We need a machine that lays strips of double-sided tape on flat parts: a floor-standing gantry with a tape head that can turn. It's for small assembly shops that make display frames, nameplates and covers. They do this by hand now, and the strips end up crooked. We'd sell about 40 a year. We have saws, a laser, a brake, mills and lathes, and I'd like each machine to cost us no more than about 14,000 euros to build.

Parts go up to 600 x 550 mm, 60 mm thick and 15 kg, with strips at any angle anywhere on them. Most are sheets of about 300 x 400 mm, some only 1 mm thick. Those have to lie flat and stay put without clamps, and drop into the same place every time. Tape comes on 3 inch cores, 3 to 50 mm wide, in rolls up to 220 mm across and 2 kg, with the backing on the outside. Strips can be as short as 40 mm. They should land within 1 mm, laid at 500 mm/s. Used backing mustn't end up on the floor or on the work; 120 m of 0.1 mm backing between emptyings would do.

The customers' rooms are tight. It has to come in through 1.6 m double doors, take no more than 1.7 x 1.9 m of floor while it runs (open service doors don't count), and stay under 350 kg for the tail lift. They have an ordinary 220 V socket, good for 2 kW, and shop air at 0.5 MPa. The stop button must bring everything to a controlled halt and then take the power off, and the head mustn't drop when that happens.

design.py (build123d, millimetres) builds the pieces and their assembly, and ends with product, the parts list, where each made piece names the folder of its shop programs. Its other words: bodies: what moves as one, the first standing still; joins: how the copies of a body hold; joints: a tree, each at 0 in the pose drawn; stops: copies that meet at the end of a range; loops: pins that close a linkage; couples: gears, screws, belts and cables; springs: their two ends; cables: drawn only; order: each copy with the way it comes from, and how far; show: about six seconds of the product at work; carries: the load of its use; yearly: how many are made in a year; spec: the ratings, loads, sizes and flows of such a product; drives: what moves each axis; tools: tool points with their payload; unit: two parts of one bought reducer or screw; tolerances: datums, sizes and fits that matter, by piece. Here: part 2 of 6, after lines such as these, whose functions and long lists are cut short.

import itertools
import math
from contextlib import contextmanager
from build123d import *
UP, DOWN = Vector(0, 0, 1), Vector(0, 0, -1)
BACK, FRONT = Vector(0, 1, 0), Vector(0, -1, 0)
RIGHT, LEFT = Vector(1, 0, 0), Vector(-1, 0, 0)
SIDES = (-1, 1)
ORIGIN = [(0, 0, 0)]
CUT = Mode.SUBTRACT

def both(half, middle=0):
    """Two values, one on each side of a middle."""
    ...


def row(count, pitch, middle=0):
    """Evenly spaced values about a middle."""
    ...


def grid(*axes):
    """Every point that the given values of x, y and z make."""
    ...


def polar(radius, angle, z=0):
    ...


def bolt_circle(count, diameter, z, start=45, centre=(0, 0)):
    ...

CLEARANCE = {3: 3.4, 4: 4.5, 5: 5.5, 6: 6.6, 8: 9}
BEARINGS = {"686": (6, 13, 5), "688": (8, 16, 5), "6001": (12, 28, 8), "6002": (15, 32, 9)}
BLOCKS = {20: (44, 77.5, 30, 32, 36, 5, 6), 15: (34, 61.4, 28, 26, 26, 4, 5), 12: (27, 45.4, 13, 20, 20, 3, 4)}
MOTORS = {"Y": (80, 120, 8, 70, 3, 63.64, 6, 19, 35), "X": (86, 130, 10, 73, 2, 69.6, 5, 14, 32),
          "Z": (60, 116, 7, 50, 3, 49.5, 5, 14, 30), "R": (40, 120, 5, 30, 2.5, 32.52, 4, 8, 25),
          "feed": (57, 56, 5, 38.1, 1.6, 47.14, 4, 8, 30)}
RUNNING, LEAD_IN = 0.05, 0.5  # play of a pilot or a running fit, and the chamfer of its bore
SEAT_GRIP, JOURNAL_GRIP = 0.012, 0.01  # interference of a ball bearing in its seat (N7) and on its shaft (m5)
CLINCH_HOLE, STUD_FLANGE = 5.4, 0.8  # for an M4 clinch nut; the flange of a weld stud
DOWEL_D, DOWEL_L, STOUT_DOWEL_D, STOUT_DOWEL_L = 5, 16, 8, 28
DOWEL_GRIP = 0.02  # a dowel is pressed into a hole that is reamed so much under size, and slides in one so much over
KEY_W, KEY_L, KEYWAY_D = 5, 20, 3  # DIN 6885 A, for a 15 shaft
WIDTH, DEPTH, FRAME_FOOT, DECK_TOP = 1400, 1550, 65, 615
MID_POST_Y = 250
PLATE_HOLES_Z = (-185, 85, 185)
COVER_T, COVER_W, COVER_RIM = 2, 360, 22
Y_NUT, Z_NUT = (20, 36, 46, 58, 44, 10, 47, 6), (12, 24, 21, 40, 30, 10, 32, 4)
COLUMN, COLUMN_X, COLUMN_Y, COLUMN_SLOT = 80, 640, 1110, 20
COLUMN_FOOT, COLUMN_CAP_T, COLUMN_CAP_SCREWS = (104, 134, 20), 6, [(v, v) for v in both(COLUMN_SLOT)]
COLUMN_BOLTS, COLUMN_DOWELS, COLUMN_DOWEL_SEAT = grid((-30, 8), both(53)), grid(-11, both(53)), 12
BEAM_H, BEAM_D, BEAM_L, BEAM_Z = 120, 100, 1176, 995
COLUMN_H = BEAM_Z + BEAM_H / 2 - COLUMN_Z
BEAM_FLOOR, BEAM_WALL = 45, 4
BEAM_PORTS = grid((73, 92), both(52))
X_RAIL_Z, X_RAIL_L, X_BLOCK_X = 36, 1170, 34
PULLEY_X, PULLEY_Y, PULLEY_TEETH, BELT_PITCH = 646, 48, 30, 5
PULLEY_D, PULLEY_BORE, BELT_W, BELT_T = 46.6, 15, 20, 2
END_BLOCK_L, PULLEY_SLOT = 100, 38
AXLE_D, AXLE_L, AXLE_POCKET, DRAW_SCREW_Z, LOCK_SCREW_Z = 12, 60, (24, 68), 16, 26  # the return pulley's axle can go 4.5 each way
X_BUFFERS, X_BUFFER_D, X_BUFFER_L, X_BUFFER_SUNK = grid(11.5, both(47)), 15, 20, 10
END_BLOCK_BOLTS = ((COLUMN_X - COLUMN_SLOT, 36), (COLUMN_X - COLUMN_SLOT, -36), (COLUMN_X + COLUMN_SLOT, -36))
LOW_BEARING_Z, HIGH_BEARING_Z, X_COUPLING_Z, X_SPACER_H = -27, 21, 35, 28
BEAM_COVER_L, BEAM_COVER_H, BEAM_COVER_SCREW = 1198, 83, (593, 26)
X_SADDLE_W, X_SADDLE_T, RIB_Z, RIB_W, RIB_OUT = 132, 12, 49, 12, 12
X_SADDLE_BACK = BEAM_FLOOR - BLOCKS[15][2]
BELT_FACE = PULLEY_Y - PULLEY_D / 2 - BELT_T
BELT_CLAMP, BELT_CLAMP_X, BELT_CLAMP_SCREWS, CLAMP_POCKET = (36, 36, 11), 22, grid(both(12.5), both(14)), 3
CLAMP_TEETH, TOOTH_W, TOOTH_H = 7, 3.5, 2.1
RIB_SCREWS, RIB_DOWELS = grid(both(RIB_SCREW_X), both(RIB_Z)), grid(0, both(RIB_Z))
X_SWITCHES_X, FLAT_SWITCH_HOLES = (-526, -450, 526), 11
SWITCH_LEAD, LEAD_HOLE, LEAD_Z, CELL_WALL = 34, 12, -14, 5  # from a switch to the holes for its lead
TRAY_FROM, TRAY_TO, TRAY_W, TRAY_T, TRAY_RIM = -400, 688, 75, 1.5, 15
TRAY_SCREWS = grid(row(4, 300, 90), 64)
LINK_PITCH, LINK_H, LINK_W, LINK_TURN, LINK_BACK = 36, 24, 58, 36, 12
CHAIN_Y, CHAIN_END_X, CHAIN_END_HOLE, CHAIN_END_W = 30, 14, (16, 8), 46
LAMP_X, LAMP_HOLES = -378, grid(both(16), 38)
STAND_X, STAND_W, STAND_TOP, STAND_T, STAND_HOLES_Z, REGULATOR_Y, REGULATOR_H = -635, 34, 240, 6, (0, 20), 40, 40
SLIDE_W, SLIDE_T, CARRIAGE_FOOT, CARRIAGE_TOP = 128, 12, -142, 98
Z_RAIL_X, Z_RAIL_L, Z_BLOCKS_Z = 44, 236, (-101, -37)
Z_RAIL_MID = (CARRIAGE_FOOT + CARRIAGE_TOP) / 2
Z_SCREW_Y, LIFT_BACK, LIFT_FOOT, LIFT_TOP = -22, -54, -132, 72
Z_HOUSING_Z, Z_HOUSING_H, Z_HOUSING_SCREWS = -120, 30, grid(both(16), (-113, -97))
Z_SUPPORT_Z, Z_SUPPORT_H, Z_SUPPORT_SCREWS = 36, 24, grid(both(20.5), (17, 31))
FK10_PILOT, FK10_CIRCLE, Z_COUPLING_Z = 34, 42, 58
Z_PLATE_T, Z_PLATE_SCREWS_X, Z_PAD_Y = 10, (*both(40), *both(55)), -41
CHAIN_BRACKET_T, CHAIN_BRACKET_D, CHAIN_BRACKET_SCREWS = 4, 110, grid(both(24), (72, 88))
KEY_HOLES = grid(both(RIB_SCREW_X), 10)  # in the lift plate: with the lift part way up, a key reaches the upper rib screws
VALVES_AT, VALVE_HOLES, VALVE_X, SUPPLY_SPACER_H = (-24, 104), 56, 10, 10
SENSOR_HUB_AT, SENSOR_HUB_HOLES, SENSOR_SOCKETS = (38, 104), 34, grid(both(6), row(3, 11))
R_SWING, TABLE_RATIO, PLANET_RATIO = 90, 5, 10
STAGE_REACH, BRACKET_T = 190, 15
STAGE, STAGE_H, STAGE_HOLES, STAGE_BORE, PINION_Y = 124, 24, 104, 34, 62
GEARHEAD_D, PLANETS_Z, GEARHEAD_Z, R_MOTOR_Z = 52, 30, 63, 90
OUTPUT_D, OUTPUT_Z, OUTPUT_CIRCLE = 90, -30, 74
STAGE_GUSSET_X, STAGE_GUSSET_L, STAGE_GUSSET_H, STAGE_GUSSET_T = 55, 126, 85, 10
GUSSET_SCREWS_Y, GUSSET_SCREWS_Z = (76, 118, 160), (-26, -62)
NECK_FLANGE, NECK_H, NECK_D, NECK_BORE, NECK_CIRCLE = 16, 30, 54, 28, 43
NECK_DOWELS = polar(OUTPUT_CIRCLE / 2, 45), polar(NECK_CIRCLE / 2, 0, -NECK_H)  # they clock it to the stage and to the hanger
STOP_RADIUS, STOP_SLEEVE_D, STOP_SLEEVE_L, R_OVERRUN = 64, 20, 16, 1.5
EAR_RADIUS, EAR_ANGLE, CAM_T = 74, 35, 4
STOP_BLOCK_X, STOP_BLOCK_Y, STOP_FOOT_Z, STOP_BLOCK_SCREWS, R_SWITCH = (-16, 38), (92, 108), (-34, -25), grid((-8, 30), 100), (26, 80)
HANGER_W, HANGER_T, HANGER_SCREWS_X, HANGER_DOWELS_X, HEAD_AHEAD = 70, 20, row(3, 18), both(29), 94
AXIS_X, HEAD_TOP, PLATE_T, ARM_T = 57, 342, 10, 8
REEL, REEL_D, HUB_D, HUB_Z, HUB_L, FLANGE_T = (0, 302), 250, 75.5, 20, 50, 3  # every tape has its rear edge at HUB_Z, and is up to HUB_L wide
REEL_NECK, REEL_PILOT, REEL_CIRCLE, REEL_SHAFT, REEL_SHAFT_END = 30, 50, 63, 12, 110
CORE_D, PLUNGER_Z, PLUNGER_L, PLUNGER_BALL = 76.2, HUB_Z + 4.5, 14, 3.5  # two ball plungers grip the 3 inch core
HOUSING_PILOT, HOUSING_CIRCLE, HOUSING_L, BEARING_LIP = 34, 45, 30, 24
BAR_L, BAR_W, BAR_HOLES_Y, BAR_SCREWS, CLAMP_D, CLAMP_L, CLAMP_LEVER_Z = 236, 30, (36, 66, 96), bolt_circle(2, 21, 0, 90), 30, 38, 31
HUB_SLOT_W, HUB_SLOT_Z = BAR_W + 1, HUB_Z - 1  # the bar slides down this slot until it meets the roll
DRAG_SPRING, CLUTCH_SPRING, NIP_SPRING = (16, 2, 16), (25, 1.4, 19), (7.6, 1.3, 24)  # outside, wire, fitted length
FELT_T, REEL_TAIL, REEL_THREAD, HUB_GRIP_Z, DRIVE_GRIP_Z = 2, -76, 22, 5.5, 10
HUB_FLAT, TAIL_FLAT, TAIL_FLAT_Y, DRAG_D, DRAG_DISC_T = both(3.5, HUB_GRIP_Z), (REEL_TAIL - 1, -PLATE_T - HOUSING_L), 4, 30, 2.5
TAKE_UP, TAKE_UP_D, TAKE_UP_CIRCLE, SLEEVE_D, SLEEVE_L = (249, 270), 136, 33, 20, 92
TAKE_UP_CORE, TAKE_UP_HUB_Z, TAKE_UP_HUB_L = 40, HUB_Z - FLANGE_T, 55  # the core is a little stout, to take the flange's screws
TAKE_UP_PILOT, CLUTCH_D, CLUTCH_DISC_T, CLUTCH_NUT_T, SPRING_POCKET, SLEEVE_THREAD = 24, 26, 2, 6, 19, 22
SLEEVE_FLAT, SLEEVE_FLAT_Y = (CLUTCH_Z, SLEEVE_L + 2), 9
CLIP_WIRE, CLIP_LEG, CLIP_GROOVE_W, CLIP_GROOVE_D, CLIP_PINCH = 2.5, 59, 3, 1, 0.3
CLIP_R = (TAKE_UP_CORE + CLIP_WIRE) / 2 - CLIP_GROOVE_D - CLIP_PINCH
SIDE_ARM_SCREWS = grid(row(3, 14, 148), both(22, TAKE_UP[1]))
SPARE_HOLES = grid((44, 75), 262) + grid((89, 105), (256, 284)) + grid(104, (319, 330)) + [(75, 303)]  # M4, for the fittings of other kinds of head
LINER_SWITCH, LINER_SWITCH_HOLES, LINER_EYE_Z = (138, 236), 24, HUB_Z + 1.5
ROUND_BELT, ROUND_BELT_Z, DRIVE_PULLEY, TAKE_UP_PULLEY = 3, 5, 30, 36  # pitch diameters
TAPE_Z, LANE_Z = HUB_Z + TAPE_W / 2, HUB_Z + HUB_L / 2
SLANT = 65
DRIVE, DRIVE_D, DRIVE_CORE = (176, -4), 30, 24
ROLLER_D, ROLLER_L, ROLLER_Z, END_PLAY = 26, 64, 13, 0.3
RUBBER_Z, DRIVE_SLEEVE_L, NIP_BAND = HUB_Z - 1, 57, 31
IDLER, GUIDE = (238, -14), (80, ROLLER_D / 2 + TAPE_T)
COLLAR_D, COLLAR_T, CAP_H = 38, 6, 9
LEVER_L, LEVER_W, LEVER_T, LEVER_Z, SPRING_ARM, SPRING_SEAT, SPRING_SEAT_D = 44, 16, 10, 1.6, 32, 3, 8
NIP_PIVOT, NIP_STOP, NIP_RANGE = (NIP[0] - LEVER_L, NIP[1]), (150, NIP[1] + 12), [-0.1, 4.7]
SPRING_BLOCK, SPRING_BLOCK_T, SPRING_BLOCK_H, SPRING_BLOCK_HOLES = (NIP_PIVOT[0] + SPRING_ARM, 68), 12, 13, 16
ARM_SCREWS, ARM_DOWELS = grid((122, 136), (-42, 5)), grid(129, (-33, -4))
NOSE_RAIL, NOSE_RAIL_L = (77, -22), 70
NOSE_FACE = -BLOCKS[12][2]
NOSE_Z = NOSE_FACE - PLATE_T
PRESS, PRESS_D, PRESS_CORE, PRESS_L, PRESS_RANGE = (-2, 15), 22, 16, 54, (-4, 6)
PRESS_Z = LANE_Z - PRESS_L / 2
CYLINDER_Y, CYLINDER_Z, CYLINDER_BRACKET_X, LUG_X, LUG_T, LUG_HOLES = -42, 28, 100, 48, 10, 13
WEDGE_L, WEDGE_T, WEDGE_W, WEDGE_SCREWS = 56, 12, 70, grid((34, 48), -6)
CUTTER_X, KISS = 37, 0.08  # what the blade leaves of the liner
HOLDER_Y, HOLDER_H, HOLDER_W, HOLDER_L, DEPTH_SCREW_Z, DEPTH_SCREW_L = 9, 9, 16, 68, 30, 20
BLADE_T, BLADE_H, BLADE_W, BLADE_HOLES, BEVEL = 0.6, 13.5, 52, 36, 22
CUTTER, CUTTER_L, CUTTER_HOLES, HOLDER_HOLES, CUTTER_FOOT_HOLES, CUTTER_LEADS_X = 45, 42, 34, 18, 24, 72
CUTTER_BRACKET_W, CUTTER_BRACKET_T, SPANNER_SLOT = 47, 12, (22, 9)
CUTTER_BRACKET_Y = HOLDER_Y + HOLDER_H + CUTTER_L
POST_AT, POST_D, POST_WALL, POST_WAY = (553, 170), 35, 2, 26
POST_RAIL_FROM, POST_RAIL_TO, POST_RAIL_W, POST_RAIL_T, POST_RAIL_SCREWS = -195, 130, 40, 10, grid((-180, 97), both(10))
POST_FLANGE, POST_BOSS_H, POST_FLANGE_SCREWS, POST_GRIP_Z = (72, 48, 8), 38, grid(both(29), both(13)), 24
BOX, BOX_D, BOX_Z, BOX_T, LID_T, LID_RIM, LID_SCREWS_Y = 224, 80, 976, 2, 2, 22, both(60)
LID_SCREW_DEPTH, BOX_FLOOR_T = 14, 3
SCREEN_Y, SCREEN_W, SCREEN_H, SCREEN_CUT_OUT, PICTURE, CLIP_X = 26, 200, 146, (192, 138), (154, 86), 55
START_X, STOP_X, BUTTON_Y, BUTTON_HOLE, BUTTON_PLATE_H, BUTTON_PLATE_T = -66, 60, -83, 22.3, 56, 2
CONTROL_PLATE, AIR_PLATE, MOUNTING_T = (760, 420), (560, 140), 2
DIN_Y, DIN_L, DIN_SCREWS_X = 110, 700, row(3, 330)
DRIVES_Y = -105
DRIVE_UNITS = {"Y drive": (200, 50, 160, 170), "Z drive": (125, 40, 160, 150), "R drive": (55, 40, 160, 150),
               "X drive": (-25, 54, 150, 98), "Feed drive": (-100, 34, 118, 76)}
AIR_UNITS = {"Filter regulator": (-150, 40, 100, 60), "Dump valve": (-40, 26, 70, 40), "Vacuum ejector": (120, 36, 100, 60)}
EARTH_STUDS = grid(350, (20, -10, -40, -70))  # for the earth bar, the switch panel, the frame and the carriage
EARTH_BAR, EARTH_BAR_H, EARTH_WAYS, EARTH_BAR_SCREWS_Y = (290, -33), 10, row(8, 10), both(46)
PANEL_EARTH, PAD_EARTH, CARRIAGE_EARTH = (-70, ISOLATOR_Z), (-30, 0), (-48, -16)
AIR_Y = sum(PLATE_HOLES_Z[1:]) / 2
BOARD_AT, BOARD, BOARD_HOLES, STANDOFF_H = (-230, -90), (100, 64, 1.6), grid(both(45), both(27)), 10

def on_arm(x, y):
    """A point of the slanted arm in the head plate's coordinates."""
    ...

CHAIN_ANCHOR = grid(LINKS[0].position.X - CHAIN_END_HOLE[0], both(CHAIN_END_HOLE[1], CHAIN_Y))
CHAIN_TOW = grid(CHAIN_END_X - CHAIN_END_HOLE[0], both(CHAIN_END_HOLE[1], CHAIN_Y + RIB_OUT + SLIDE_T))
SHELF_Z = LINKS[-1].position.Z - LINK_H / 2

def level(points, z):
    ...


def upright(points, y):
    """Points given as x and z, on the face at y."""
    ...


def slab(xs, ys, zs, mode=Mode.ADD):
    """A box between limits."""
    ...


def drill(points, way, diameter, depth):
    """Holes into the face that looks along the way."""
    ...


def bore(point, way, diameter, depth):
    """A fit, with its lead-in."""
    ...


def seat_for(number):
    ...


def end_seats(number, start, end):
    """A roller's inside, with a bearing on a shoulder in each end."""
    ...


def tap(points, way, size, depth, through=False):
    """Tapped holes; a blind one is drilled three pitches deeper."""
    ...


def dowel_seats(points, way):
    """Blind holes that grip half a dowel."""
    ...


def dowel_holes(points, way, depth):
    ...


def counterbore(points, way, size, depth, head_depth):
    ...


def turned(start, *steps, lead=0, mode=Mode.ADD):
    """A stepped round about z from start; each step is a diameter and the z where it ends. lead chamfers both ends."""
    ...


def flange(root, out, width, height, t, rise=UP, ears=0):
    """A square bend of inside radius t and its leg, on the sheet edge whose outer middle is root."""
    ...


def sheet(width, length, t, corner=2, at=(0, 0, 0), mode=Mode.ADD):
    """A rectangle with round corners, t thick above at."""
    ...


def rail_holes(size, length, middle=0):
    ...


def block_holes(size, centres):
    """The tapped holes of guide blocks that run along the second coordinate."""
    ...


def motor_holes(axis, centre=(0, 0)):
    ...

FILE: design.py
# ================================================================ made pieces: bridge and X axis
def make_column_foot():
    with BuildPart() as part:
        sheet(*COLUMN_FOOT, 3)
        drill(level(COLUMN_BOLTS, 0), DOWN, CLEARANCE[8], COLUMN_FOOT[2])
        drill(level(COLUMN_DOWELS, 0), DOWN, STOUT_DOWEL_D - DOWEL_GRIP, COLUMN_FOOT[2])
        counterbore(grid(both(COLUMN_SLOT), both(COLUMN_SLOT), 0), DOWN, 8, COLUMN_FOOT[2], 9)
    return part.part


def make_column():
    """Slotted profile 80 x 80, slot 8."""
    face = COLUMN / 2
    slot = [(4.1, face), (4.1, face - 4), (10, face - 4), (10, face - 7), (4.5, face - 12.5)]
    with BuildPart() as part:
        with BuildSketch():
            RectangleRounded(COLUMN, COLUMN, 3)
            with PolarLocations(0, 4):
                with Locations(*grid(both(COLUMN_SLOT), 0)):
                    Polygon(*slot[::-1], *[(-x, y) for x, y in slot], align=None, mode=CUT)
                Polygon((13, 0), (13, 24), (7.5, 30), (7.5, 37), (-7.5, 37), (-7.5, 30), (-13, 24), (-13, 0), align=None, mode=CUT)
                with Locations((35, 35)):
                    RectangleRounded(5, 5, 1, mode=CUT)
            with GridLocations(2 * COLUMN_SLOT, 2 * COLUMN_SLOT, 2, 2):
                Circle(3.4, mode=CUT)
        extrude(amount=COLUMN_H)
        tap(grid(both(COLUMN_SLOT), both(COLUMN_SLOT), 0), DOWN, 8, 22, through=True)
        tap(level(COLUMN_CAP_SCREWS, COLUMN_H), UP, 8, 18, through=True)
    return part.part


def x_switch_screws(y):
    return grid(X_SWITCHES_X, y, both(FLAT_SWITCH_HOLES / 2))


def x_lead_holes():
    return tuple(x - math.copysign(SWITCH_LEAD, x) for x in X_SWITCHES_X)


def make_beam():
    """An open channel for the rails in front of a three-cell box; the belt returns through the middle cell."""
    inside = BEAM_H - 2 * BEAM_WALL
    with BuildPart() as part:
        with BuildSketch(Plane.YZ):
            with Locations((BEAM_D / 2, 0)):
                RectangleRounded(BEAM_D, BEAM_H, 1.5)
            RectangleRounded(2 * BEAM_FLOOR, inside, 1, mode=CUT)
            with Locations(((BEAM_FLOOR + BEAM_D) / 2, 0)):
                RectangleRounded(BEAM_D - BEAM_FLOOR - 2 * CELL_WALL, 46, 2, mode=CUT)
            with Locations(*grid(74, both(41))):
                RectangleRounded(40, 30, 2, mode=CUT)
            with Locations(*grid(82.5, both(52))):
                RectangleRounded(32, 13, 3)
            with Locations(*BEAM_PORTS):
                Circle(2.5, mode=CUT)
        extrude(amount=BEAM_L / 2, both=True)
        for side in SIDES:
            tap([(side * BEAM_L / 2, y, z) for y, z in BEAM_PORTS], RIGHT * side, 6, 20, through=True)
        tap(grid(rail_holes(15, X_RAIL_L), BEAM_FLOOR, both(X_RAIL_Z)), FRONT, 4, 9, through=True)
        tap(x_switch_screws(BEAM_FLOOR), FRONT, 3, CELL_WALL, through=True)
        drill(grid(x_lead_holes(), BEAM_FLOOR, 0), FRONT, LEAD_HOLE, CELL_WALL)
        drill(grid(x_lead_holes(), BEAM_D, LEAD_Z), BACK, LEAD_HOLE, CELL_WALL)
        tap(upright([(LAMP_X + x, z) for x, z in LAMP_HOLES], BEAM_D), BACK, 4, 6, through=True)
        tap(level(TRAY_SCREWS + CHAIN_ANCHOR, BEAM_H / 2), UP, 4, BEAM_WALL, through=True)
    return part.part


def x_buffer_seats(side, sunk=X_BUFFER_SUNK):
    return [(side * (BEAM_L / 2 - PULLEY_X + sunk), y - PULLEY_Y, z) for y, z in X_BUFFERS]


def pulley_block(side):
    """About the pulley's axis; the beam meets its inner face."""
    inner, front, top = side * (BEAM_L / 2 - PULLEY_X), -PULLEY_Y, BEAM_H / 2
    outer, back = inner + side * END_BLOCK_L, BEAM_D - PULLEY_Y
    with BuildPart() as part:
        slab((inner, outer), (front, back), both(top))
        with BuildSketch(Plane.XZ.offset(PULLEY_Y)):
            with Locations((inner, 0)):
                RectangleRounded(2 * (abs(inner) + 31), PULLEY_SLOT, 10.5)
        extrude(amount=-PULLEY_Y - 29, mode=CUT)  # room for pulley and belt
        slab((inner, side * (BEAM_COVER_L / 2 + 2 - PULLEY_X)), (front, front + COVER_T), both(top), CUT)
        drill(x_buffer_seats(side, 0), LEFT * side, X_BUFFER_D + 2, X_BUFFER_SUNK)
        tap(x_buffer_seats(side), LEFT * side, 4, 11)
        counterbore([(outer, y - PULLEY_Y, z) for y, z in BEAM_PORTS], RIGHT * side, 6, END_BLOCK_L, 7)
        counterbore([(side * (x - PULLEY_X), back, z) for x, z in END_BLOCK_BOLTS], BACK, 8, BEAM_D, 11)
        tap(grid(side * (BEAM_COVER_SCREW[0] - PULLEY_X), front + COVER_T, both(BEAM_COVER_SCREW[1])), FRONT, 4, 10)
    return part.part


def make_drive_block():
    """The lower bearing is pressed in and locates the shaft; the upper one slides in its bore. A sleeve through the hole below backs or drives out the lower."""
    top = BEAM_H / 2
    with BuildPart() as part:
        add(pulley_block(-1))
        for diameter, floor in ((38, HIGH_BEARING_Z + 9), (30, 0), (22, LOW_BEARING_Z - 2), (17, -top)):
            drill([(0, 0, top)], UP, diameter, top - floor)
        bore((0, 0, HIGH_BEARING_Z + 9), UP, BEARINGS["6002"][1], BEARINGS["6002"][2] + END_PLAY)
        bore((0, 0, -PULLEY_SLOT / 2), UP, seat_for("6001"), BEARINGS["6001"][2])
        tap(level(motor_holes("X"), top), UP, 5, 14)
        tap(grid(STAND_X + PULLEY_X, BEAM_D - PULLEY_Y, STAND_HOLES_Z), BACK, 5, 11)
    return part.part


def make_return_block():
    """From its outer end two screws draw the axle until the belt is taut, and two set screws lock it against them."""
    outer = BEAM_L / 2 + END_BLOCK_L - PULLEY_X
    with BuildPart() as part:
        add(pulley_block(1))
        with BuildSketch(Plane.XZ.offset(PULLEY_Y)):
            RectangleRounded(*AXLE_POCKET, 8.5)
        extrude(amount=-PULLEY_Y - AXLE_D / 2, mode=CUT)
        drill(grid(outer, 0, both(DRAW_SCREW_Z)), RIGHT, CLEARANCE[5], outer)
        drill(grid(outer, 0, both(LOCK_SCREW_Z)), RIGHT, CLEARANCE[5], 16)
        tap(grid(outer, 0, both(LOCK_SCREW_Z)), RIGHT, 5, outer, through=True)
    return part.part


def make_return_axle():
    with BuildPart() as part:
        turned(-AXLE_L / 2, (AXLE_D - RUNNING, AXLE_L / 2), lead=0.5)
        tap(grid(AXLE_D / 2, 0, both(DRAW_SCREW_Z)), RIGHT, 5, AXLE_D, through=True)
    return part.part


def make_pulley_shaft():
    with BuildPart() as part:
        turned(LOW_BEARING_Z, (12 + JOURNAL_GRIP, LOW_BEARING_Z + 8), (PULLEY_BORE - 0.03, HIGH_BEARING_Z - 2), (18, HIGH_BEARING_Z),
               (15 + JOURNAL_GRIP, X_COUPLING_Z - 2), (14, X_COUPLING_Z + 17), lead=0.5)
        with BuildSketch(Plane.XZ.offset(PULLEY_BORE / 2)):
            SlotOverall(KEY_L, KEY_W, rotation=90)
        extrude(amount=-KEYWAY_D, mode=CUT)
    return part.part


def make_x_motor_spacer():
    with BuildPart() as part:
        sheet(MOTORS["X"][0] - 2, MOTORS["X"][0] - 2, X_SPACER_H, 4)
        drill(ORIGIN, DOWN, 40, X_SPACER_H)
        bore((0, 0, X_SPACER_H), UP, MOTORS["X"][3], 3)
        drill(level(motor_holes("X"), 0), DOWN, CLEARANCE[5], X_SPACER_H)
        drill([(12, MOTORS["X"][0] / 2 - 1, 9)], BACK, 9, 36)  # a key reaches the coupling's screw here
    return part.part


def x_block_screws(y):
    return upright(block_holes(15, grid(both(X_BLOCK_X), both(X_RAIL_Z))), y)


def belt_clamp_screws(y):
    return [(middle + x, y, z) for middle in both(BELT_CLAMP_X) for x, z in BELT_CLAMP_SCREWS]


def make_x_saddle():
    """y = 0 is the beam's face; two ribs reach out past the cover."""
    across = both(X_SADDLE_W / 2)
    with BuildPart() as part:
        slab(across, (X_SADDLE_BACK - X_SADDLE_T, X_SADDLE_BACK), both(RIB_Z + RIB_W / 2))
        for z in both(RIB_Z):
            slab(across, (-RIB_OUT, X_SADDLE_BACK), both(RIB_W / 2, z))
        slab(across, (X_SADDLE_BACK, BELT_FACE), both(BELT_CLAMP[1] / 2))
        counterbore(x_block_screws(-RIB_OUT), FRONT, 4, RIB_OUT + X_SADDLE_BACK, RIB_OUT + X_SADDLE_BACK - 6)
        tap(upright(RIB_SCREWS, -RIB_OUT), FRONT, 6, 17)
        dowel_seats(upright(RIB_DOWELS, -RIB_OUT), FRONT)
        with BuildSketch(Plane.XZ.offset(X_SADDLE_T - X_SADDLE_BACK)):
            RectangleRounded(4 * BELT_CLAMP_X, BELT_CLAMP[1], 4.5)
        extrude(amount=-CLAMP_POCKET, mode=CUT)
        drill(belt_clamp_screws(BELT_FACE), BACK, CLEARANCE[4], BELT_FACE)
    return part.part


def make_belt_clamp():
    """It squeezes one end of the belt on the saddle, and takes its teeth in grooves."""
    length, width, t = BELT_CLAMP
    with BuildPart() as part:
        slab(both(length / 2), (0, t), both(width / 2))
        slab(both(length / 2), (0, BELT_T - 0.3), both(BELT_W / 2 + 1), CUT)
        with BuildSketch(Plane.XZ):
            with GridLocations(BELT_PITCH, 0, CLAMP_TEETH, 1):
                SlotOverall(BELT_W + 1.6, TOOTH_W, rotation=90)
        extrude(amount=0.3 - BELT_T - TOOTH_H, mode=CUT)
        tap(upright(BELT_CLAMP_SCREWS, 0), FRONT, 4, t, through=True)
    return part.part


def make_beam_cover():
    with BuildPart() as part:
        sheet(BEAM_COVER_L, BEAM_COVER_H, COVER_T)
        drill(grid(both(BEAM_COVER_SCREW[0]), both(BEAM_COVER_SCREW[1]), 0), DOWN, 5.5, COVER_T)
    return part.part


def make_chain_tray():
    with BuildPart() as part:
        slab((TRAY_FROM, TRAY_TO), (CHAIN_Y - LINK_W / 2, TRAY_W - 2 * TRAY_T), (0, TRAY_T))
        flange(((TRAY_FROM + TRAY_TO) / 2, TRAY_W - 2 * TRAY_T, 0), BACK, TRAY_TO - TRAY_FROM, TRAY_RIM, TRAY_T)
        drill(level(TRAY_SCREWS + CHAIN_ANCHOR, 0), DOWN, 5.5, TRAY_T)
    return part.part


def make_regulator_stand():
    with BuildPart() as part:
        slab(both(STAND_W / 2), (0, STAND_T), (-12, STAND_TOP - 2 * STAND_T))
        flange((0, 0, STAND_TOP - 2 * STAND_T), UP, STAND_W, REGULATOR_Y + 17, STAND_T, BACK)
        with BuildSketch(Plane.XZ):
            with Locations((0, 136)):
                SlotOverall(150, 9, rotation=90)  # a key reaches the X coupling through its lower end
        extrude(amount=-STAND_T, mode=CUT)
        drill(grid(0, 0, STAND_HOLES_Z), FRONT, CLEARANCE[5], STAND_T)
        drill([(0, REGULATOR_Y, STAND_TOP)], UP, 16.4, STAND_T)
    return part.part


# ================================================================ made pieces: Z and R axes
def make_carriage_plate():
    with BuildPart() as part:
        slab(both(SLIDE_W / 2), (0, SLIDE_T), (CARRIAGE_FOOT, CARRIAGE_TOP))
        counterbore(upright(RIB_SCREWS, 0), FRONT, 6, SLIDE_T, 6.5)
        dowel_holes(upright(RIB_DOWELS, 0), FRONT, SLIDE_T)
        counterbore(upright(Z_SUPPORT_SCREWS, SLIDE_T), BACK, 4, SLIDE_T, 4.5)
        tap(grid(both(Z_RAIL_X), 0, rail_holes(15, Z_RAIL_L, Z_RAIL_MID)) + upright(CHAIN_BRACKET_SCREWS, 0), FRONT, 4, SLIDE_T, through=True)
        tap(grid(Z_PLATE_SCREWS_X, SLIDE_T / 2, CARRIAGE_TOP), UP, 5, 12)
        tap(grid(Z_PLATE_SCREWS_X, SLIDE_T / 2, CARRIAGE_FOOT), DOWN, 5, 12)
    return part.part


def make_z_bearing_block():
    """About the screw's axis; the support's flange lies on z = 0."""
    with BuildPart() as part:
        slab(both(25), (-24, -Z_SCREW_Y), (-Z_SUPPORT_H, 0))
        bore((0, 0, 0), UP, FK10_PILOT, Z_SUPPORT_H)
        tap(bolt_circle(4, FK10_CIRCLE, 0), UP, 4, 12)
        tap([(x, -Z_SCREW_Y, z - Z_SUPPORT_Z) for x, z in Z_SUPPORT_SCREWS], BACK, 4, 10)
    return part.part


def make_z_motor_plate():
    with BuildPart() as part:
        slab(both(SLIDE_W / 2), (LIFT_BACK + 1.5, SLIDE_T), (0, Z_PLATE_T))
        bore((0, Z_SCREW_Y, Z_PLATE_T), UP, MOTORS["Z"][3], Z_PLATE_T)
        tap(level(motor_holes("Z", (0, Z_SCREW_Y)), 0), DOWN, 5, Z_PLATE_T, through=True)
        drill(grid(Z_PLATE_SCREWS_X, SLIDE_T / 2, 0), DOWN, CLEARANCE[5], Z_PLATE_T)
        tap([(-Z_RAIL_X, Z_PAD_Y, 0)], DOWN, 8, Z_PLATE_T, through=True)  # M8 x 1, for the home switch
        tap([(*CARRIAGE_EARTH, 0)], DOWN, 5, Z_PLATE_T, through=True)
    return part.part


def make_z_stop_plate():
    with BuildPart() as part:
        slab(both(SLIDE_W / 2), (LIFT_BACK + 1.5, SLIDE_T), (-Z_PLATE_T, 0))
        drill([(0, Z_SCREW_Y, 0)], UP, 44, Z_PLATE_T)
        drill(grid(Z_PLATE_SCREWS_X, SLIDE_T / 2, 0), UP, CLEARANCE[5], Z_PLATE_T)
    return part.part


def make_z_nut_housing():
    """About the screw's axis; the nut's flange bears on z = 0."""
    with BuildPart() as part:
        slab(both(24), (LIFT_BACK - Z_SCREW_Y, 19), (0, Z_HOUSING_H))
        bore((0, 0, 0), DOWN, Z_NUT[1], Z_HOUSING_H)
        tap(bolt_circle(4, Z_NUT[6], 0), DOWN, 4, 8)
        tap([(x, LIFT_BACK - Z_SCREW_Y, z - Z_HOUSING_Z) for x, z in Z_HOUSING_SCREWS], FRONT, 5, 11)
    return part.part


def make_z_spacer():
    with BuildPart() as part:
        slab(both(BLOCKS[15][0] / 2), (LIFT_BACK, -BLOCKS[15][2]), (Z_BLOCKS_Z[0] - 32, Z_BLOCKS_Z[1] + 32))
        drill(upright(block_holes(15, grid(0, Z_BLOCKS_Z)), LIFT_BACK), FRONT, CLEARANCE[4], -LIFT_BACK)
    return part.part


def z_block_screws(y):
    return upright(block_holes(15, grid(both(Z_RAIL_X), Z_BLOCKS_Z)), y)


def make_lift_plate():
    front = LIFT_BACK - SLIDE_T
    with BuildPart() as part:
        slab(both(SLIDE_W / 2), (front, LIFT_BACK), (LIFT_FOOT, LIFT_TOP))
        counterbore(z_block_screws(front), FRONT, 4, SLIDE_T, 7)
        counterbore(upright(Z_HOUSING_SCREWS, front), FRONT, 5, SLIDE_T, 5.5)
        counterbore([(x, LIFT_BACK, LIFT_TOP + z) for x, z in grid(both(STAGE_GUSSET_X), GUSSET_SCREWS_Z)], BACK, 5, SLIDE_T, 5.5)
        drill(upright(KEY_HOLES, front), FRONT, 12, SLIDE_T)
        tap(grid(row(3, 36), LIFT_BACK - SLIDE_T / 2, LIFT_TOP), UP, 6, 18)
    return part.part


def make_stage_bracket():
    length = STAGE / 2 + STAGE_REACH + SLIDE_T
    with BuildPart() as part:
        sheet(SLIDE_W, length, BRACKET_T, 3, (0, (length - STAGE) / 2, 0))
        drill(ORIGIN, DOWN, STAGE_BORE + 6, BRACKET_T)
        drill([(0, PINION_Y, 0)], DOWN, GEARHEAD_D + 2, BRACKET_T)
        drill(grid(both(STAGE_HOLES / 2), both(STAGE_HOLES / 2), 0) + grid(row(3, 36), STAGE_REACH + SLIDE_T / 2, 0), DOWN, CLEARANCE[6], BRACKET_T)
        drill(level(grid(both(STAGE_GUSSET_X), GUSSET_SCREWS_Y) + STOP_BLOCK_SCREWS, 0), DOWN, CLEARANCE[5], BRACKET_T)
    return part.part


def make_stage_gusset():
    """The origin is its corner between lift plate and bracket."""
    with BuildPart() as part:
        with BuildSketch(Plane.YZ):
            Polygon((0, 0), (-STAGE_GUSSET_L, 0), (-STAGE_GUSSET_L, -10), (-18, -STAGE_GUSSET_H), (0, -STAGE_GUSSET_H), align=None)
        extrude(amount=STAGE_GUSSET_T / 2, both=True)
        tap([(0, y - STAGE_REACH, 0) for y in GUSSET_SCREWS_Y], UP, 5, 12)
        tap(grid(0, 0, GUSSET_SCREWS_Z), BACK, 5, 11)
    return part.part


def valve_screws(z):
    return grid(both(VALVE_HOLES / 2, VALVES_AT[0]), VALVES_AT[1], z)


def sensor_hub_screws(z):
    return grid(both(SENSOR_HUB_HOLES / 2, SENSOR_HUB_AT[0]), SENSOR_HUB_AT[1], z)


def make_chain_bracket():
    t = CHAIN_BRACKET_T
    with BuildPart() as part:
        slab(both(SLIDE_W / 2), (SLIDE_T, SLIDE_T + t), (BEAM_H / 2 + 3, SHELF_Z - 2 * t))
        flange((0, SLIDE_T, SHELF_Z - 2 * t), UP, SLIDE_W, CHAIN_BRACKET_D, t, BACK)
        drill(upright(CHAIN_BRACKET_SCREWS, SLIDE_T), FRONT, CLEARANCE[4], t)
        tap(level(CHAIN_TOW, SHELF_Z) + valve_screws(SHELF_Z) + sensor_hub_screws(SHELF_Z), UP, 4, t, through=True)
    return part.part


def make_neck():
    """Hangs under the stage's output at z = 0, with a pilot at each end."""
    pilot = STAGE_BORE - RUNNING
    with BuildPart() as part:
        turned(-NECK_H - 3, (pilot, -NECK_H), (NECK_D, -NECK_FLANGE), (OUTPUT_D, 0), (pilot, 3), lead=0.5)
        drill([(0, 0, 3)], UP, NECK_BORE, NECK_H + 6)
        drill(bolt_circle(4, OUTPUT_CIRCLE, 0, 0), UP, CLEARANCE[5], NECK_FLANGE)
        tap(bolt_circle(4, NECK_CIRCLE, -NECK_H), DOWN, 5, 12)
        dowel_seats(NECK_DOWELS[:1], UP)
        dowel_seats(NECK_DOWELS[1:], DOWN)
    return part.part


def make_r_cam():
    """An ear meets the stop just past each end of the swing. The right one covers the home switch over the last 11 degrees"""
    edge = 90 - R_SWING - R_OVERRUN - math.degrees(math.asin(STOP_SLEEVE_D / 2 / STOP_RADIUS))
    with BuildPart() as part:
        with BuildSketch() as outline:
            Polygon((0, 0), polar(2 * EAR_RADIUS, edge - EAR_ANGLE), polar(2 * EAR_RADIUS, edge), align=None)
            Circle(EAR_RADIUS, mode=Mode.INTERSECT)
            mirror(about=Plane.YZ)
            Circle(OUTPUT_D / 2)
            fillet([corner for edge in outline.edges().filter_by(GeomType.LINE) for corner in edge.vertices()], 2)
            Circle(NECK_D / 2 + 0.2, mode=CUT)
        extrude(amount=CAM_T)
        drill(bolt_circle(4, OUTPUT_CIRCLE, 0, 0), DOWN, CLEARANCE[5], CAM_T)
    return part.part


def r_switch_screws(z):
    return grid(both(FLAT_SWITCH_HOLES / 2, R_SWITCH[0]), R_SWITCH[1], z)


def make_r_stop_block():
    """It hangs from the stage bracket, and its foot carries R's stop and home switch under the stage"""
    sole, instep = STOP_FOOT_Z
    with BuildPart() as part:
        slab(STOP_BLOCK_X, STOP_BLOCK_Y, (sole, 0))
        slab(STOP_BLOCK_X, (STOP_RADIUS - 10, STOP_BLOCK_Y[1]), STOP_FOOT_Z)
        tap(level(STOP_BLOCK_SCREWS, 0), UP, 5, 12)
        tap(r_switch_screws(sole), DOWN, 3, instep - sole, through=True)
        drill([(0, STOP_RADIUS, sole)], DOWN, STOUT_DOWEL_D - DOWEL_GRIP, instep - sole)
    return part.part


def make_stop_sleeve():
    return bush(STOP_SLEEVE_D, STOUT_DOWEL_D, STOP_SLEEVE_L)


def make_hanger():
    front = PLATE_T - HEAD_AHEAD
    with BuildPart() as part:
        slab(both(HANGER_W / 2), (front, 32), (-HANGER_T, 0))
        chamfer(part.edges().filter_by(Axis.Z).group_by(Axis.Y)[-1], 14)
        bore((0, 0, 0), UP, STAGE_BORE, HANGER_T)
        drill(bolt_circle(4, NECK_CIRCLE, 0), UP, CLEARANCE[5], HANGER_T)
        dowel_holes(level(NECK_DOWELS[1:], 0), UP, HANGER_T)
        tap(grid(HANGER_SCREWS_X, front, -HANGER_T / 2), FRONT, 6, 12)
        dowel_seats(grid(HANGER_DOWELS_X, front, -HANGER_T / 2), FRONT)
    return part.part


# ================================================================ made pieces: tape head
def liner_switch_screws(z):
    return grid(both(LINER_SWITCH_HOLES / 2, LINER_SWITCH[0]), LINER_SWITCH[1], z)


def hanger_row(places):
    return [(AXIS_X + x, HEAD_TOP - HANGER_T / 2, 0) for x in places]

def make_head_plate():
    with BuildPart() as part:
        with BuildSketch() as outline:
            Polygon((-32, HEAD_TOP), (-32, 274), (14, 256), (14, 208), (-14, 186), (-14, 150), on_arm(115, 56), on_arm(115, -52),
                    (122, 135), (132, 198), (172, 238), (172, 300), (115, 300), (115, HEAD_TOP), align=None)
            fillet(outline.vertices(), 7)
        extrude(amount=-PLATE_T)
        bore((*REEL, -PLATE_T), DOWN, HOUSING_PILOT, BEARINGS["6001"][2] + END_PLAY)
        drill([(*REEL, 0)], UP, BEARING_LIP, PLATE_T)  # the lip keeps the reel's front bearing in its housing
        bore((*on_arm(*DRIVE), -PLATE_T), DOWN, MOTORS["feed"][3], PLATE_T)
        drill(hanger_row(HANGER_SCREWS_X), UP, CLEARANCE[6], PLATE_T)
        dowel_holes(hanger_row(HANGER_DOWELS_X), UP, PLATE_T)
        drill(level(SIDE_ARM_SCREWS + [on_arm(*IDLER)], 0), UP, CLEARANCE[4], PLATE_T)
        tap(bolt_circle(3, HOUSING_CIRCLE, 0, 90, REEL) + level(SPARE_HOLES, 0), UP, 4, PLATE_T, through=True)
        tap(liner_switch_screws(0), UP, 3, PLATE_T, through=True)
        with Locations(Rot(0, 0, SLANT)):
            tap(level(motor_holes("feed", DRIVE), 0), UP, 4, PLATE_T, through=True)
            drill(level(ARM_SCREWS, 0), UP, CLEARANCE[5], PLATE_T)
            tap([(*NIP_PIVOT, 0)], UP, 6, PLATE_T, through=True)
            tap(grid(both(SPRING_BLOCK_HOLES / 2, SPRING_BLOCK[0]), SPRING_BLOCK[1], 0), UP, 3, PLATE_T, through=True)
            drill(level([NIP_STOP, *ARM_DOWELS], 0), UP, DOWEL_D - DOWEL_GRIP, PLATE_T)
    return part.part


def make_side_arm():
    """About the take-up spindle."""
    with BuildPart() as part:
        sheet(162, 60, ARM_T, 3, (-44, 0, 0))
        tap([(x - TAKE_UP[0], y - TAKE_UP[1], 0) for x, y in SIDE_ARM_SCREWS], DOWN, 4, ARM_T, through=True)
        counterbore(ORIGIN, DOWN, 4, ARM_T, 4.5)
    return part.part


def lug_screws(x, z):
    return grid(x, both(LUG_HOLES / 2, CYLINDER_Y), z)


def arm_back_screws(z):
    """For wedge, guide pin, cylinder bracket and cutter bracket."""
    return level([*WEDGE_SCREWS, GUIDE], z) + lug_screws(CYLINDER_BRACKET_X, z) + grid(both(CUTTER_FOOT_HOLES / 2, CUTTER_X), CUTTER_BRACKET_Y + CUTTER_BRACKET_T / 2, z)


def make_slanted_arm():
    """It carries all that the web runs over after the nip roller. If the head comes down too far, its heel lands on the work before the press slide is right in."""
    with BuildPart() as part:
        with BuildSketch() as outline:
            Polygon((-5, 6), (0.6, -6), (26, -29), (66, -29), (80, -56), (143, -56), (143, 13), (102, 13), (91, 24), (61, 24), (61, 76), (13, 76), (13, 6), align=None)
            fillet(outline.vertices(), 4.5)
            with Locations((CUTTER_X, HOLDER_Y + HOLDER_H)):
                SlotOverall(*SPANNER_SLOT, mode=CUT)  # a spanner reaches the rear depth screw's nut from behind
        extrude(amount=PLATE_T)
        tap(level(ARM_SCREWS, 0), DOWN, 5, PLATE_T, through=True)
        dowel_holes(level(ARM_DOWELS, 0), DOWN, PLATE_T)
        counterbore(arm_back_screws(0), DOWN, 4, PLATE_T, 4.5)
        tap(grid(rail_holes(12, NOSE_RAIL_L, NOSE_RAIL[0]), NOSE_RAIL[1], 0), DOWN, 3, PLATE_T, through=True)
    return part.part


def lug(height, hole):
    """Stands on z = 0, with a hole on the press cylinder's axis."""
    with BuildPart() as part:
        slab(both(LUG_T / 2), both(11), (0, height + 10))
        chamfer(part.edges().filter_by(Axis.X).group_by(Axis.Z)[-1], 4)
        drill([(LUG_T / 2, 0, height)], RIGHT, hole, LUG_T)
        tap(grid(0, both(LUG_HOLES / 2), 0), DOWN, 4, 12)
    return part.part


def make_cylinder_bracket():
    return lug(CYLINDER_Z - PLATE_T, 10.2)


def make_rod_lug():
    """Tapped M5 for the floating joint."""
    return lug(CYLINDER_Z - NOSE_FACE, 5)


def make_nose_plate():
    """It slides behind the slanted arm with the press roller alone, so the web keeps its length"""
    with BuildPart() as part:
        with BuildSketch() as outline:
            Polygon((-10, 10), (36, -55), (58, -55), (64, -38), (94, -38), (94, -6), (60, -6), (8, 24), (-10, 24), align=None)
            fillet(outline.vertices(), 6.5)
        extrude(amount=PLATE_T)
        counterbore(level(block_holes(12, [NOSE_RAIL]), 0), DOWN, 3, PLATE_T, 3.2)
        counterbore(lug_screws(LUG_X, 0), DOWN, 4, PLATE_T, 4.5)
        drill([(*PRESS, 0)], DOWN, 8, PLATE_T)  # reamed for the press pin
    return part.part


def make_peel_wedge(grinding_stock=0):
    """The web runs down its face y = 0 on the liner; that face is also the blade's anvil, and the liner turns back round its tip."""
    with BuildPart() as part:
        with BuildSketch() as section:
            Polygon((0, grinding_stock), (0, -1.5), (28, -WEDGE_T), (WEDGE_L, -WEDGE_T), (WEDGE_L, grinding_stock), align=None)
            fillet(section.vertices(), 0.6)
        extrude(amount=WEDGE_W)
        tap(level(WEDGE_SCREWS, 0), DOWN, 4, 12)
    return part.part


def cutter_screws(y, z):
    return [(side * CUTTER_HOLES / 2, y, z + side * CUTTER_HOLES / 2) for side in SIDES]


def make_cutter_bracket():
    axis = LANE_Z - PLATE_T
    with BuildPart() as part:
        slab(both(CUTTER_BRACKET_W / 2), (0, CUTTER_BRACKET_T), (0, axis + CUTTER_BRACKET_W / 2))
        drill(cutter_screws(0, axis), FRONT, CLEARANCE[6], CUTTER_BRACKET_T)
        drill([(0, 0, axis - DEPTH_SCREW_Z)], FRONT, CLEARANCE[6], CUTTER_BRACKET_T)  # a key reaches the rear depth screw
        tap(grid(both(CUTTER_FOOT_HOLES / 2), CUTTER_BRACKET_T / 2, 0), DOWN, 4, 12)
    return part.part


def make_blade_holder():
    with BuildPart() as part:
        slab(both(HOLDER_W / 2), (0, HOLDER_H), both(HOLDER_L / 2))
        counterbore(grid(0, 0, both(HOLDER_HOLES / 2)), FRONT, 4, HOLDER_H, 4.5)
        tap(grid(0, 0, both(DEPTH_SCREW_Z)), FRONT, 4, HOLDER_H, through=True)  # M4 x 0.5; the depth screws land on the anvil, one each side of the web
        tap(grid(-HOLDER_W / 2, HOLDER_H / 2, both(BLADE_HOLES / 2)), LEFT, 3, 9)
    return part.part


def make_blade():
    """Its edge lies on the x axis. Its back is seated on the cylinder's plate, so a new blade cuts as deep as the last."""
    with BuildPart() as part:
        with BuildSketch(Plane.YZ):
            Polygon((0, 0), (BLADE_H, 0), (BLADE_H, BLADE_T), (BLADE_T / math.tan(math.radians(BEVEL)), BLADE_T), align=None)
        extrude(amount=BLADE_W / 2, both=True)
        drill(grid(both(BLADE_HOLES / 2), BLADE_H - HOLDER_H / 2, 0), DOWN, CLEARANCE[3], BLADE_T)
    return part.part


def make_press_pin():
    """z = 0 is the face of the head plate."""
    top = PRESS_Z + PRESS_L + END_PLAY
    with BuildPart() as part:
        turned(NOSE_Z, (8.03, NOSE_FACE), (14, PRESS_Z - 1), (8, PRESS_Z), (6, top), lead=0.3)
        tap([(0, 0, top)], UP, 3, 9)
    return part.part


def bush(outside, inside, length, lead=0):
    """A plain ring or tube standing on z = 0."""
    with BuildPart() as part:
        turned(0, (outside, length), lead=lead)
        drill(ORIGIN, DOWN, inside, length)
    return part.part


def roller_tube(number, *steps):
    with BuildPart() as part:
        turned(0, *steps, lead=0.4)
        end_seats(number, 0, steps[-1][1])
    return part.part


def make_press_roller():
    return roller_tube("686", (PRESS_CORE, PRESS_L))


def make_press_sleeve():
    return bush(PRESS_D, PRESS_CORE, PRESS_L - 2)


def make_guide_roller():
    return roller_tube("688", (ROLLER_D, ROLLER_L))


def make_nip_roller():
    """Only its rear part bears, so that a narrow liner gets its share of the spring."""
    return roller_tube("688", (ROLLER_D, NIP_BAND), (ROLLER_D - 1, ROLLER_L))


def spindle(shoulder, length):
    """A fixed pin for two 688 bearings, tapped at both ends."""
    top = shoulder + length + END_PLAY
    with BuildPart() as part:
        turned(0, (10.5, shoulder), (BEARINGS["688"][0], top), lead=0.3)
        tap(ORIGIN, DOWN, 4, 12)
        tap([(0, 0, top)], UP, 4, 12)
    return part.part


def make_roller_pin():
    return spindle(ROLLER_Z - PLATE_T, ROLLER_L)


def make_idler_pin():
    return spindle(ROLLER_Z, ROLLER_L)


def make_take_up_pin():
    return spindle(PLATE_T + 1, SLEEVE_L)


def make_roller_cap():
    with BuildPart() as part:
        turned(0, (10.5, 1), (ROLLER_D, CAP_H), lead=0.5)
        counterbore([(0, 0, CAP_H)], UP, 4, CAP_H, 4.5)
    return part.part


def make_edge_guide():
    with BuildPart() as part:
        add(bush(COLLAR_D, ROLLER_D + 0.1, COLLAR_T, 0.5))
        tap([(0, COLLAR_D / 2, COLLAR_T / 2)], BACK, 3, COLLAR_D / 2, through=True)
    return part.part


def belt_pulley(pitch, end):
    """Steps of a pulley for the round belt."""
    near, far = both(ROUND_BELT / 2 + 0.1, ROUND_BELT_Z)
    return (pitch + ROUND_BELT, near), (pitch - ROUND_BELT, far), (pitch + ROUND_BELT, end)


def make_drive_roller():
    top = ROLLER_Z + ROLLER_L
    with BuildPart() as part:
        turned(1, *belt_pulley(DRIVE_PULLEY, ROLLER_Z + 1), (ROLLER_D, RUBBER_Z), (DRIVE_CORE, top), lead=0.5)
        bore((0, 0, 1), DOWN, MOTORS["feed"][7], 22)
        tap([(0, DRIVE_PULLEY, DRIVE_GRIP_Z)], BACK, 4, DRIVE_PULLEY, through=True)
        tap([(0, 0, top)], UP, 4, 12)
    return part.part


def make_drive_sleeve():
    return bush(DRIVE_D, DRIVE_CORE, DRIVE_SLEEVE_L)


def make_nip_lever():
    """About its pivot."""
    with BuildPart() as part:
        with BuildSketch():
            with Locations((LEVER_L / 2, 0)):
                SlotCenterToCenter(LEVER_L, LEVER_W)
        extrude(amount=LEVER_T)
        drill(ORIGIN, DOWN, 8, LEVER_T)
        counterbore([(LEVER_L, 0, 0)], DOWN, 4, LEVER_T, 4.5)
        drill([(SPRING_ARM, LEVER_W / 2, LEVER_T / 2)], BACK, SPRING_SEAT_D, SPRING_SEAT)
    return part.part


def make_spring_block():
    """A screw through it guides the nip spring, and a lock nut on that screw sets the spring's force."""
    with BuildPart() as part:
        sheet(26, SPRING_BLOCK_T, SPRING_BLOCK_H, 1)
        counterbore(grid(both(SPRING_BLOCK_HOLES / 2), 0, SPRING_BLOCK_H), UP, 3, SPRING_BLOCK_H, 4)
        tap([(0, SPRING_BLOCK_T / 2, LEVER_Z + LEVER_T / 2)], BACK, 4, SPRING_BLOCK_T, through=True)
    return part.part


def make_reel_housing():
    """Its flange bears on the back of the head plate at z = 0. The rear bearing is pressed in, and a sleeve through the hole behind backs its inner ring; the front one slides in."""
    _, outside, width = BEARINGS["6001"]
    with BuildPart() as part:
        turned(-HOUSING_L, (36, -6), (54, 0), (HOUSING_PILOT - RUNNING, 8), lead=0.5)
        bore((0, 0, 8), UP, outside, HOUSING_L + 6 - width)
        drill([(0, 0, 8)], UP, seat_for("6001"), HOUSING_L + 6)
        drill([(0, 0, 8)], UP, 20, HOUSING_L + 8)
        drill(bolt_circle(3, HOUSING_CIRCLE, 0, 90), UP, CLEARANCE[4], 6)
    return part.part


def make_bearing_spacer():
    return bush(BEARINGS["6001"][1] - 0.2, BEARING_LIP, HOUSING_L - 10, 0.3)


def make_reel_shaft():
    """z = 0 is the face of the head plate. The tail is threaded M10 for the drag nut."""
    with BuildPart() as part:
        turned(REEL_TAIL, (10, 2 - PLATE_T - HOUSING_L), (REEL_SHAFT + JOURNAL_GRIP, -2), (16, 1), (REEL_SHAFT - RUNNING, REEL_SHAFT_END), lead=1)
        slab(both(5), (REEL_SHAFT / 2 - 1, 7), HUB_FLAT, CUT)  # flat for the hub's set screw
        slab(both(5), (TAIL_FLAT_Y, 7), TAIL_FLAT, CUT)  # flat that turns the drag disc
    return part.part


def make_reel_hub():
    top = HUB_Z + HUB_L
    with BuildPart() as part:
        turned(1, (REEL_NECK, HUB_Z / 2), (REEL_PILOT, HUB_Z), (HUB_D, top), lead=1)
        drill([(0, 0, top)], UP, 66, 32)
        bore((0, 0, 1), DOWN, REEL_SHAFT, top)
        slab(both(HUB_SLOT_W / 2), both(HUB_D), (HUB_SLOT_Z, top), CUT)
        tap(bolt_circle(4, REEL_CIRCLE, HUB_Z), DOWN, 4, 10)
        tap([(0, REEL_NECK / 2, HUB_GRIP_Z)], BACK, 4, REEL_NECK / 2, through=True)
        tap([(HUB_D / 2, 0, PLUNGER_Z)], RIGHT, 6, HUB_D, through=True)
    return part.part


def reel_flange(diameter, pilot, holes, screw):
    with BuildPart() as part:
        add(bush(diameter, pilot + 0.3, FLANGE_T))
        drill(holes, DOWN, CLEARANCE[screw], FLANGE_T)
    return part.part


def make_supply_flange():
    return reel_flange(REEL_D, REEL_PILOT, bolt_circle(4, REEL_CIRCLE, 0), 4)


def make_take_up_flange():
    return reel_flange(TAKE_UP_D, TAKE_UP_PILOT, bolt_circle(3, TAKE_UP_CIRCLE, 0, 30), 3)


def make_reel_bar():
    with BuildPart() as part:
        sheet(BAR_W, BAR_L, FLANGE_T, 4)
        drill([(0, side * y, 0) for y in BAR_HOLES_Y for side in SIDES], DOWN, 20, FLANGE_T)
        drill(ORIGIN, DOWN, REEL_SHAFT + 0.5, FLANGE_T)
        drill(BAR_SCREWS, DOWN, CLEARANCE[4], FLANGE_T)
    return part.part


def make_reel_collar():
    with BuildPart() as part:
        turned(0, (CLAMP_D, CLAMP_L), lead=1)
        bore((0, 0, 0), DOWN, REEL_SHAFT, CLAMP_L)
        tap(BAR_SCREWS, DOWN, 4, 10)
        tap([(0, CLAMP_D / 2, CLAMP_LEVER_Z)], BACK, 6, CLAMP_D / 2, through=True)
    return part.part


def make_drag_washer():
    return bush(DRAG_D, 10.5, FELT_T)


def keyed_disc(outside, shaft, flat, t):
    with BuildPart() as part:
        add(bush(outside, shaft + 0.4, t))
        slab(both(5), (flat + 0.2, shaft / 2 + 1), (0, t))
    return part.part


def make_drag_disc():
    """Keyed to the reel shaft, it rubs the felt on the housing."""
    return keyed_disc(DRAG_D, 10, TAIL_FLAT_Y, DRAG_DISC_T)


def make_clutch_disc():
    """Keyed to the take-up sleeve, it takes the spring and rubs the front felt."""
    return keyed_disc(CLUTCH_D, SLEEVE_D, SLEEVE_FLAT_Y, CLUTCH_DISC_T)


def make_clutch_washer():
    return bush(CLUTCH_D, SLEEVE_D + 0.5, FELT_T)


def make_take_up_sleeve():
    """Pulley and tube in one; its end is threaded M20 x 1."""
    with BuildPart() as part:
        turned(1, *belt_pulley(TAKE_UP_PULLEY, 9), (CLUTCH_D, TAKE_UP_HUB_Z - FELT_T), (SLEEVE_D, 1 + SLEEVE_L), lead=0.6)
        end_seats("688", 1, 1 + SLEEVE_L)
        slab(both(5), (SLEEVE_FLAT_Y, SLEEVE_D), SLEEVE_FLAT, CUT)  # flat that turns the clutch disc
    return part.part


def make_take_up_hub():
    with BuildPart() as part:
        turned(0, (TAKE_UP_PILOT, FLANGE_T), (TAKE_UP_CORE, TAKE_UP_HUB_L), lead=0.5)
        drill(ORIGIN, DOWN, SLEEVE_D + 0.2, TAKE_UP_HUB_L)
        drill([(0, 0, TAKE_UP_HUB_L)], UP, CLUTCH_SPRING[0] + 2, SPRING_POCKET)
        tap(bolt_circle(3, TAKE_UP_CIRCLE, FLANGE_T, 30), DOWN, 3, 8)
        for x in both(TAKE_UP_CORE / 2):
            slab(both(CLIP_GROOVE_D, x), both(CLIP_GROOVE_W / 2), (0, TAKE_UP_HUB_L), CUT)  # for the liner clip's legs
    return part.part


def make_liner_clip():
    """It springs over the take-up hub and pinches the liner's end; pulled out, it leaves the coil slack"""
    with BuildPart() as part:
        with BuildLine(Plane.XZ) as path:
            Line((CLIP_R, 0), (CLIP_R, CLIP_LEG))
            CenterArc((0, CLIP_LEG), CLIP_R, 0, 180)
            Line((-CLIP_R, CLIP_LEG), (-CLIP_R, 0))
        with BuildSketch(), Locations((CLIP_R, 0)):
            Circle(CLIP_WIRE / 2)
        sweep(path=path.wire())
    return part.part


def coil(outside, wire, length):
    return bush(outside, outside - 2 * wire, length)


def make_drag_spring():
    return coil(*DRAG_SPRING)


def make_clutch_spring():
    return coil(*CLUTCH_SPRING)


def make_nip_spring():
    return coil(*NIP_SPRING)


# ================================================================ made pieces: operator box and controls
def make_post_base():
    with BuildPart() as part:
        sheet(POST_RAIL_TO - POST_RAIL_FROM, POST_RAIL_W, POST_RAIL_T, 2, ((POST_RAIL_FROM + POST_RAIL_TO) / 2, 0, 0))
        drill(ORIGIN, DOWN, POST_WAY, POST_RAIL_T)
        counterbore(level(POST_RAIL_SCREWS, POST_RAIL_T), UP, 5, POST_RAIL_T, 3)
        tap(level(POST_FLANGE_SCREWS, 0), DOWN, 5, POST_RAIL_T, through=True)
    return part.part


def make_post_flange():
    width = POST_FLANGE[1]
    with BuildPart() as part:
        sheet(*POST_FLANGE, 3)
        sheet(width - 2, width, POST_BOSS_H, 8)
        drill(ORIGIN, DOWN, POST_D + 0.3, POST_BOSS_H)
        drill(level(POST_FLANGE_SCREWS, 0), DOWN, CLEARANCE[5], POST_FLANGE[2])
        tap(grid(0, -width / 2, both(7, POST_GRIP_Z)), FRONT, 6, width / 2, through=True)
    return part.part


def make_operator_post():
    return bush(POST_D, POST_D - 2 * POST_WALL, BOX_Z - DECK_TOP - POST_RAIL_T)


def make_operator_box():
    """Its face is z = 0; the sides are folded back from it, and welded to each other at the corners."""
    flat = BOX - 4 * BOX_T
    with BuildPart() as part:
        slab(both(flat / 2), both(flat / 2), (-BOX_T, 0))
        for out in (RIGHT, LEFT, BACK, FRONT):
            flange(out * (flat / 2), out, flat - 2, BOX_D, BOX_T, DOWN, ears=2.7)
        sheet(*SCREEN_CUT_OUT, BOX_T, 1, (0, SCREEN_Y, -BOX_T), CUT)
        drill(grid((START_X, STOP_X), BUTTON_Y, 0), UP, BUTTON_HOLE, BOX_T)  # IEC 60947-5-1, 22 mm
        drill([(0, -BOX / 2, -BOX_D / 2)], FRONT, POST_WAY, BOX_T)
        drill([(x, -BOX / 2, y - BOX_D / 2) for x, y in POST_FLANGE_SCREWS], FRONT, CLEARANCE[5], BOX_T)
        drill(grid(BOX / 2, LID_SCREWS_Y, LID_SCREW_DEPTH - BOX_D), RIGHT, 5.5, BOX)
    return part.part


def make_box_floor():
    """Welded into the box from side to side, it takes the post flange's screws"""
    with BuildPart() as part:
        sheet(BOX - 2 * BOX_T - 0.6, BOX_D - 9, BOX_FLOOR_T)
        drill(ORIGIN, DOWN, POST_WAY, BOX_FLOOR_T)
        drill(level(POST_FLANGE_SCREWS, 0), DOWN, CLEARANCE[5], BOX_FLOOR_T)
    return part.part


def make_box_lid():
    inside = BOX - 2 * BOX_T
    with BuildPart() as part:
        slab(both(inside / 2 - 2 * LID_T), both(inside / 2 - 0.5), (0, LID_T))
        for side in SIDES:
            flange((side * (inside / 2 - 2 * LID_T), 0, 0), RIGHT * side, inside - 2 * BOX_FLOOR_T - 8, LID_RIM, LID_T)
        drill(grid(inside / 2, LID_SCREWS_Y, LID_SCREW_DEPTH), RIGHT, CLINCH_HOLE, inside)
    return part.part


def make_button_plate():
    with BuildPart() as part:
        sheet(BOX - 4, BUTTON_PLATE_H, BUTTON_PLATE_T, 2, (0, 2, 0))
        drill(grid((START_X, STOP_X), 0, 0), DOWN, BUTTON_HOLE, BUTTON_PLATE_T)
    return part.part


def unit_screws(units, y, z):
    """One screw above and one below each unit."""
    return [hole for x, _, height, _ in units.values() for hole in grid(x, both(height / 2 + 7, y), z)]


def on_earth_bar(places, z):
    return [(EARTH_BAR[0], EARTH_BAR[1] + y, z) for y in places]


def control_screws(z):
    return unit_screws(DRIVE_UNITS, DRIVES_Y, z) + grid(DIN_SCREWS_X, DIN_Y, z) + on_earth_bar(EARTH_BAR_SCREWS_Y, z)


def board_screws(z):
    return [(BOARD_AT[0] + x, BOARD_AT[1] + y, z) for x, y in BOARD_HOLES]


def make_control_plate():
    with BuildPart() as part:
        sheet(*CONTROL_PLATE, MOUNTING_T, 5, (0, 0, -MOUNTING_T))
        drill(grid(both(MID_POST_Y), PLATE_HOLES_Z[::2], 0), UP, 6.6, MOUNTING_T)
        drill(control_screws(0), UP, CLINCH_HOLE, MOUNTING_T)
        drill(board_screws(0), UP, 4.2, MOUNTING_T)  # clinch standoffs M3
        drill(level(EARTH_STUDS, 0), UP, 5, MOUNTING_T)  # clinch studs M5, one for each earth wire
    return part.part


def make_air_plate():
    with BuildPart() as part:
        sheet(*AIR_PLATE, MOUNTING_T, 5, (0, AIR_Y, -MOUNTING_T))
        drill(grid(both(MID_POST_Y), PLATE_HOLES_Z[1:], 0), UP, 6.6, MOUNTING_T)
        drill(unit_screws(AIR_UNITS, AIR_Y, 0), UP, CLINCH_HOLE, MOUNTING_T)
    return part.part


def make_interface_board():
    with BuildPart() as part:
        slab(both(BOARD[0] / 2), both(BOARD[1] / 2), (0, BOARD[2]))
        drill(level(BOARD_HOLES, 0), DOWN, 3.2, BOARD[2])
    return part.part
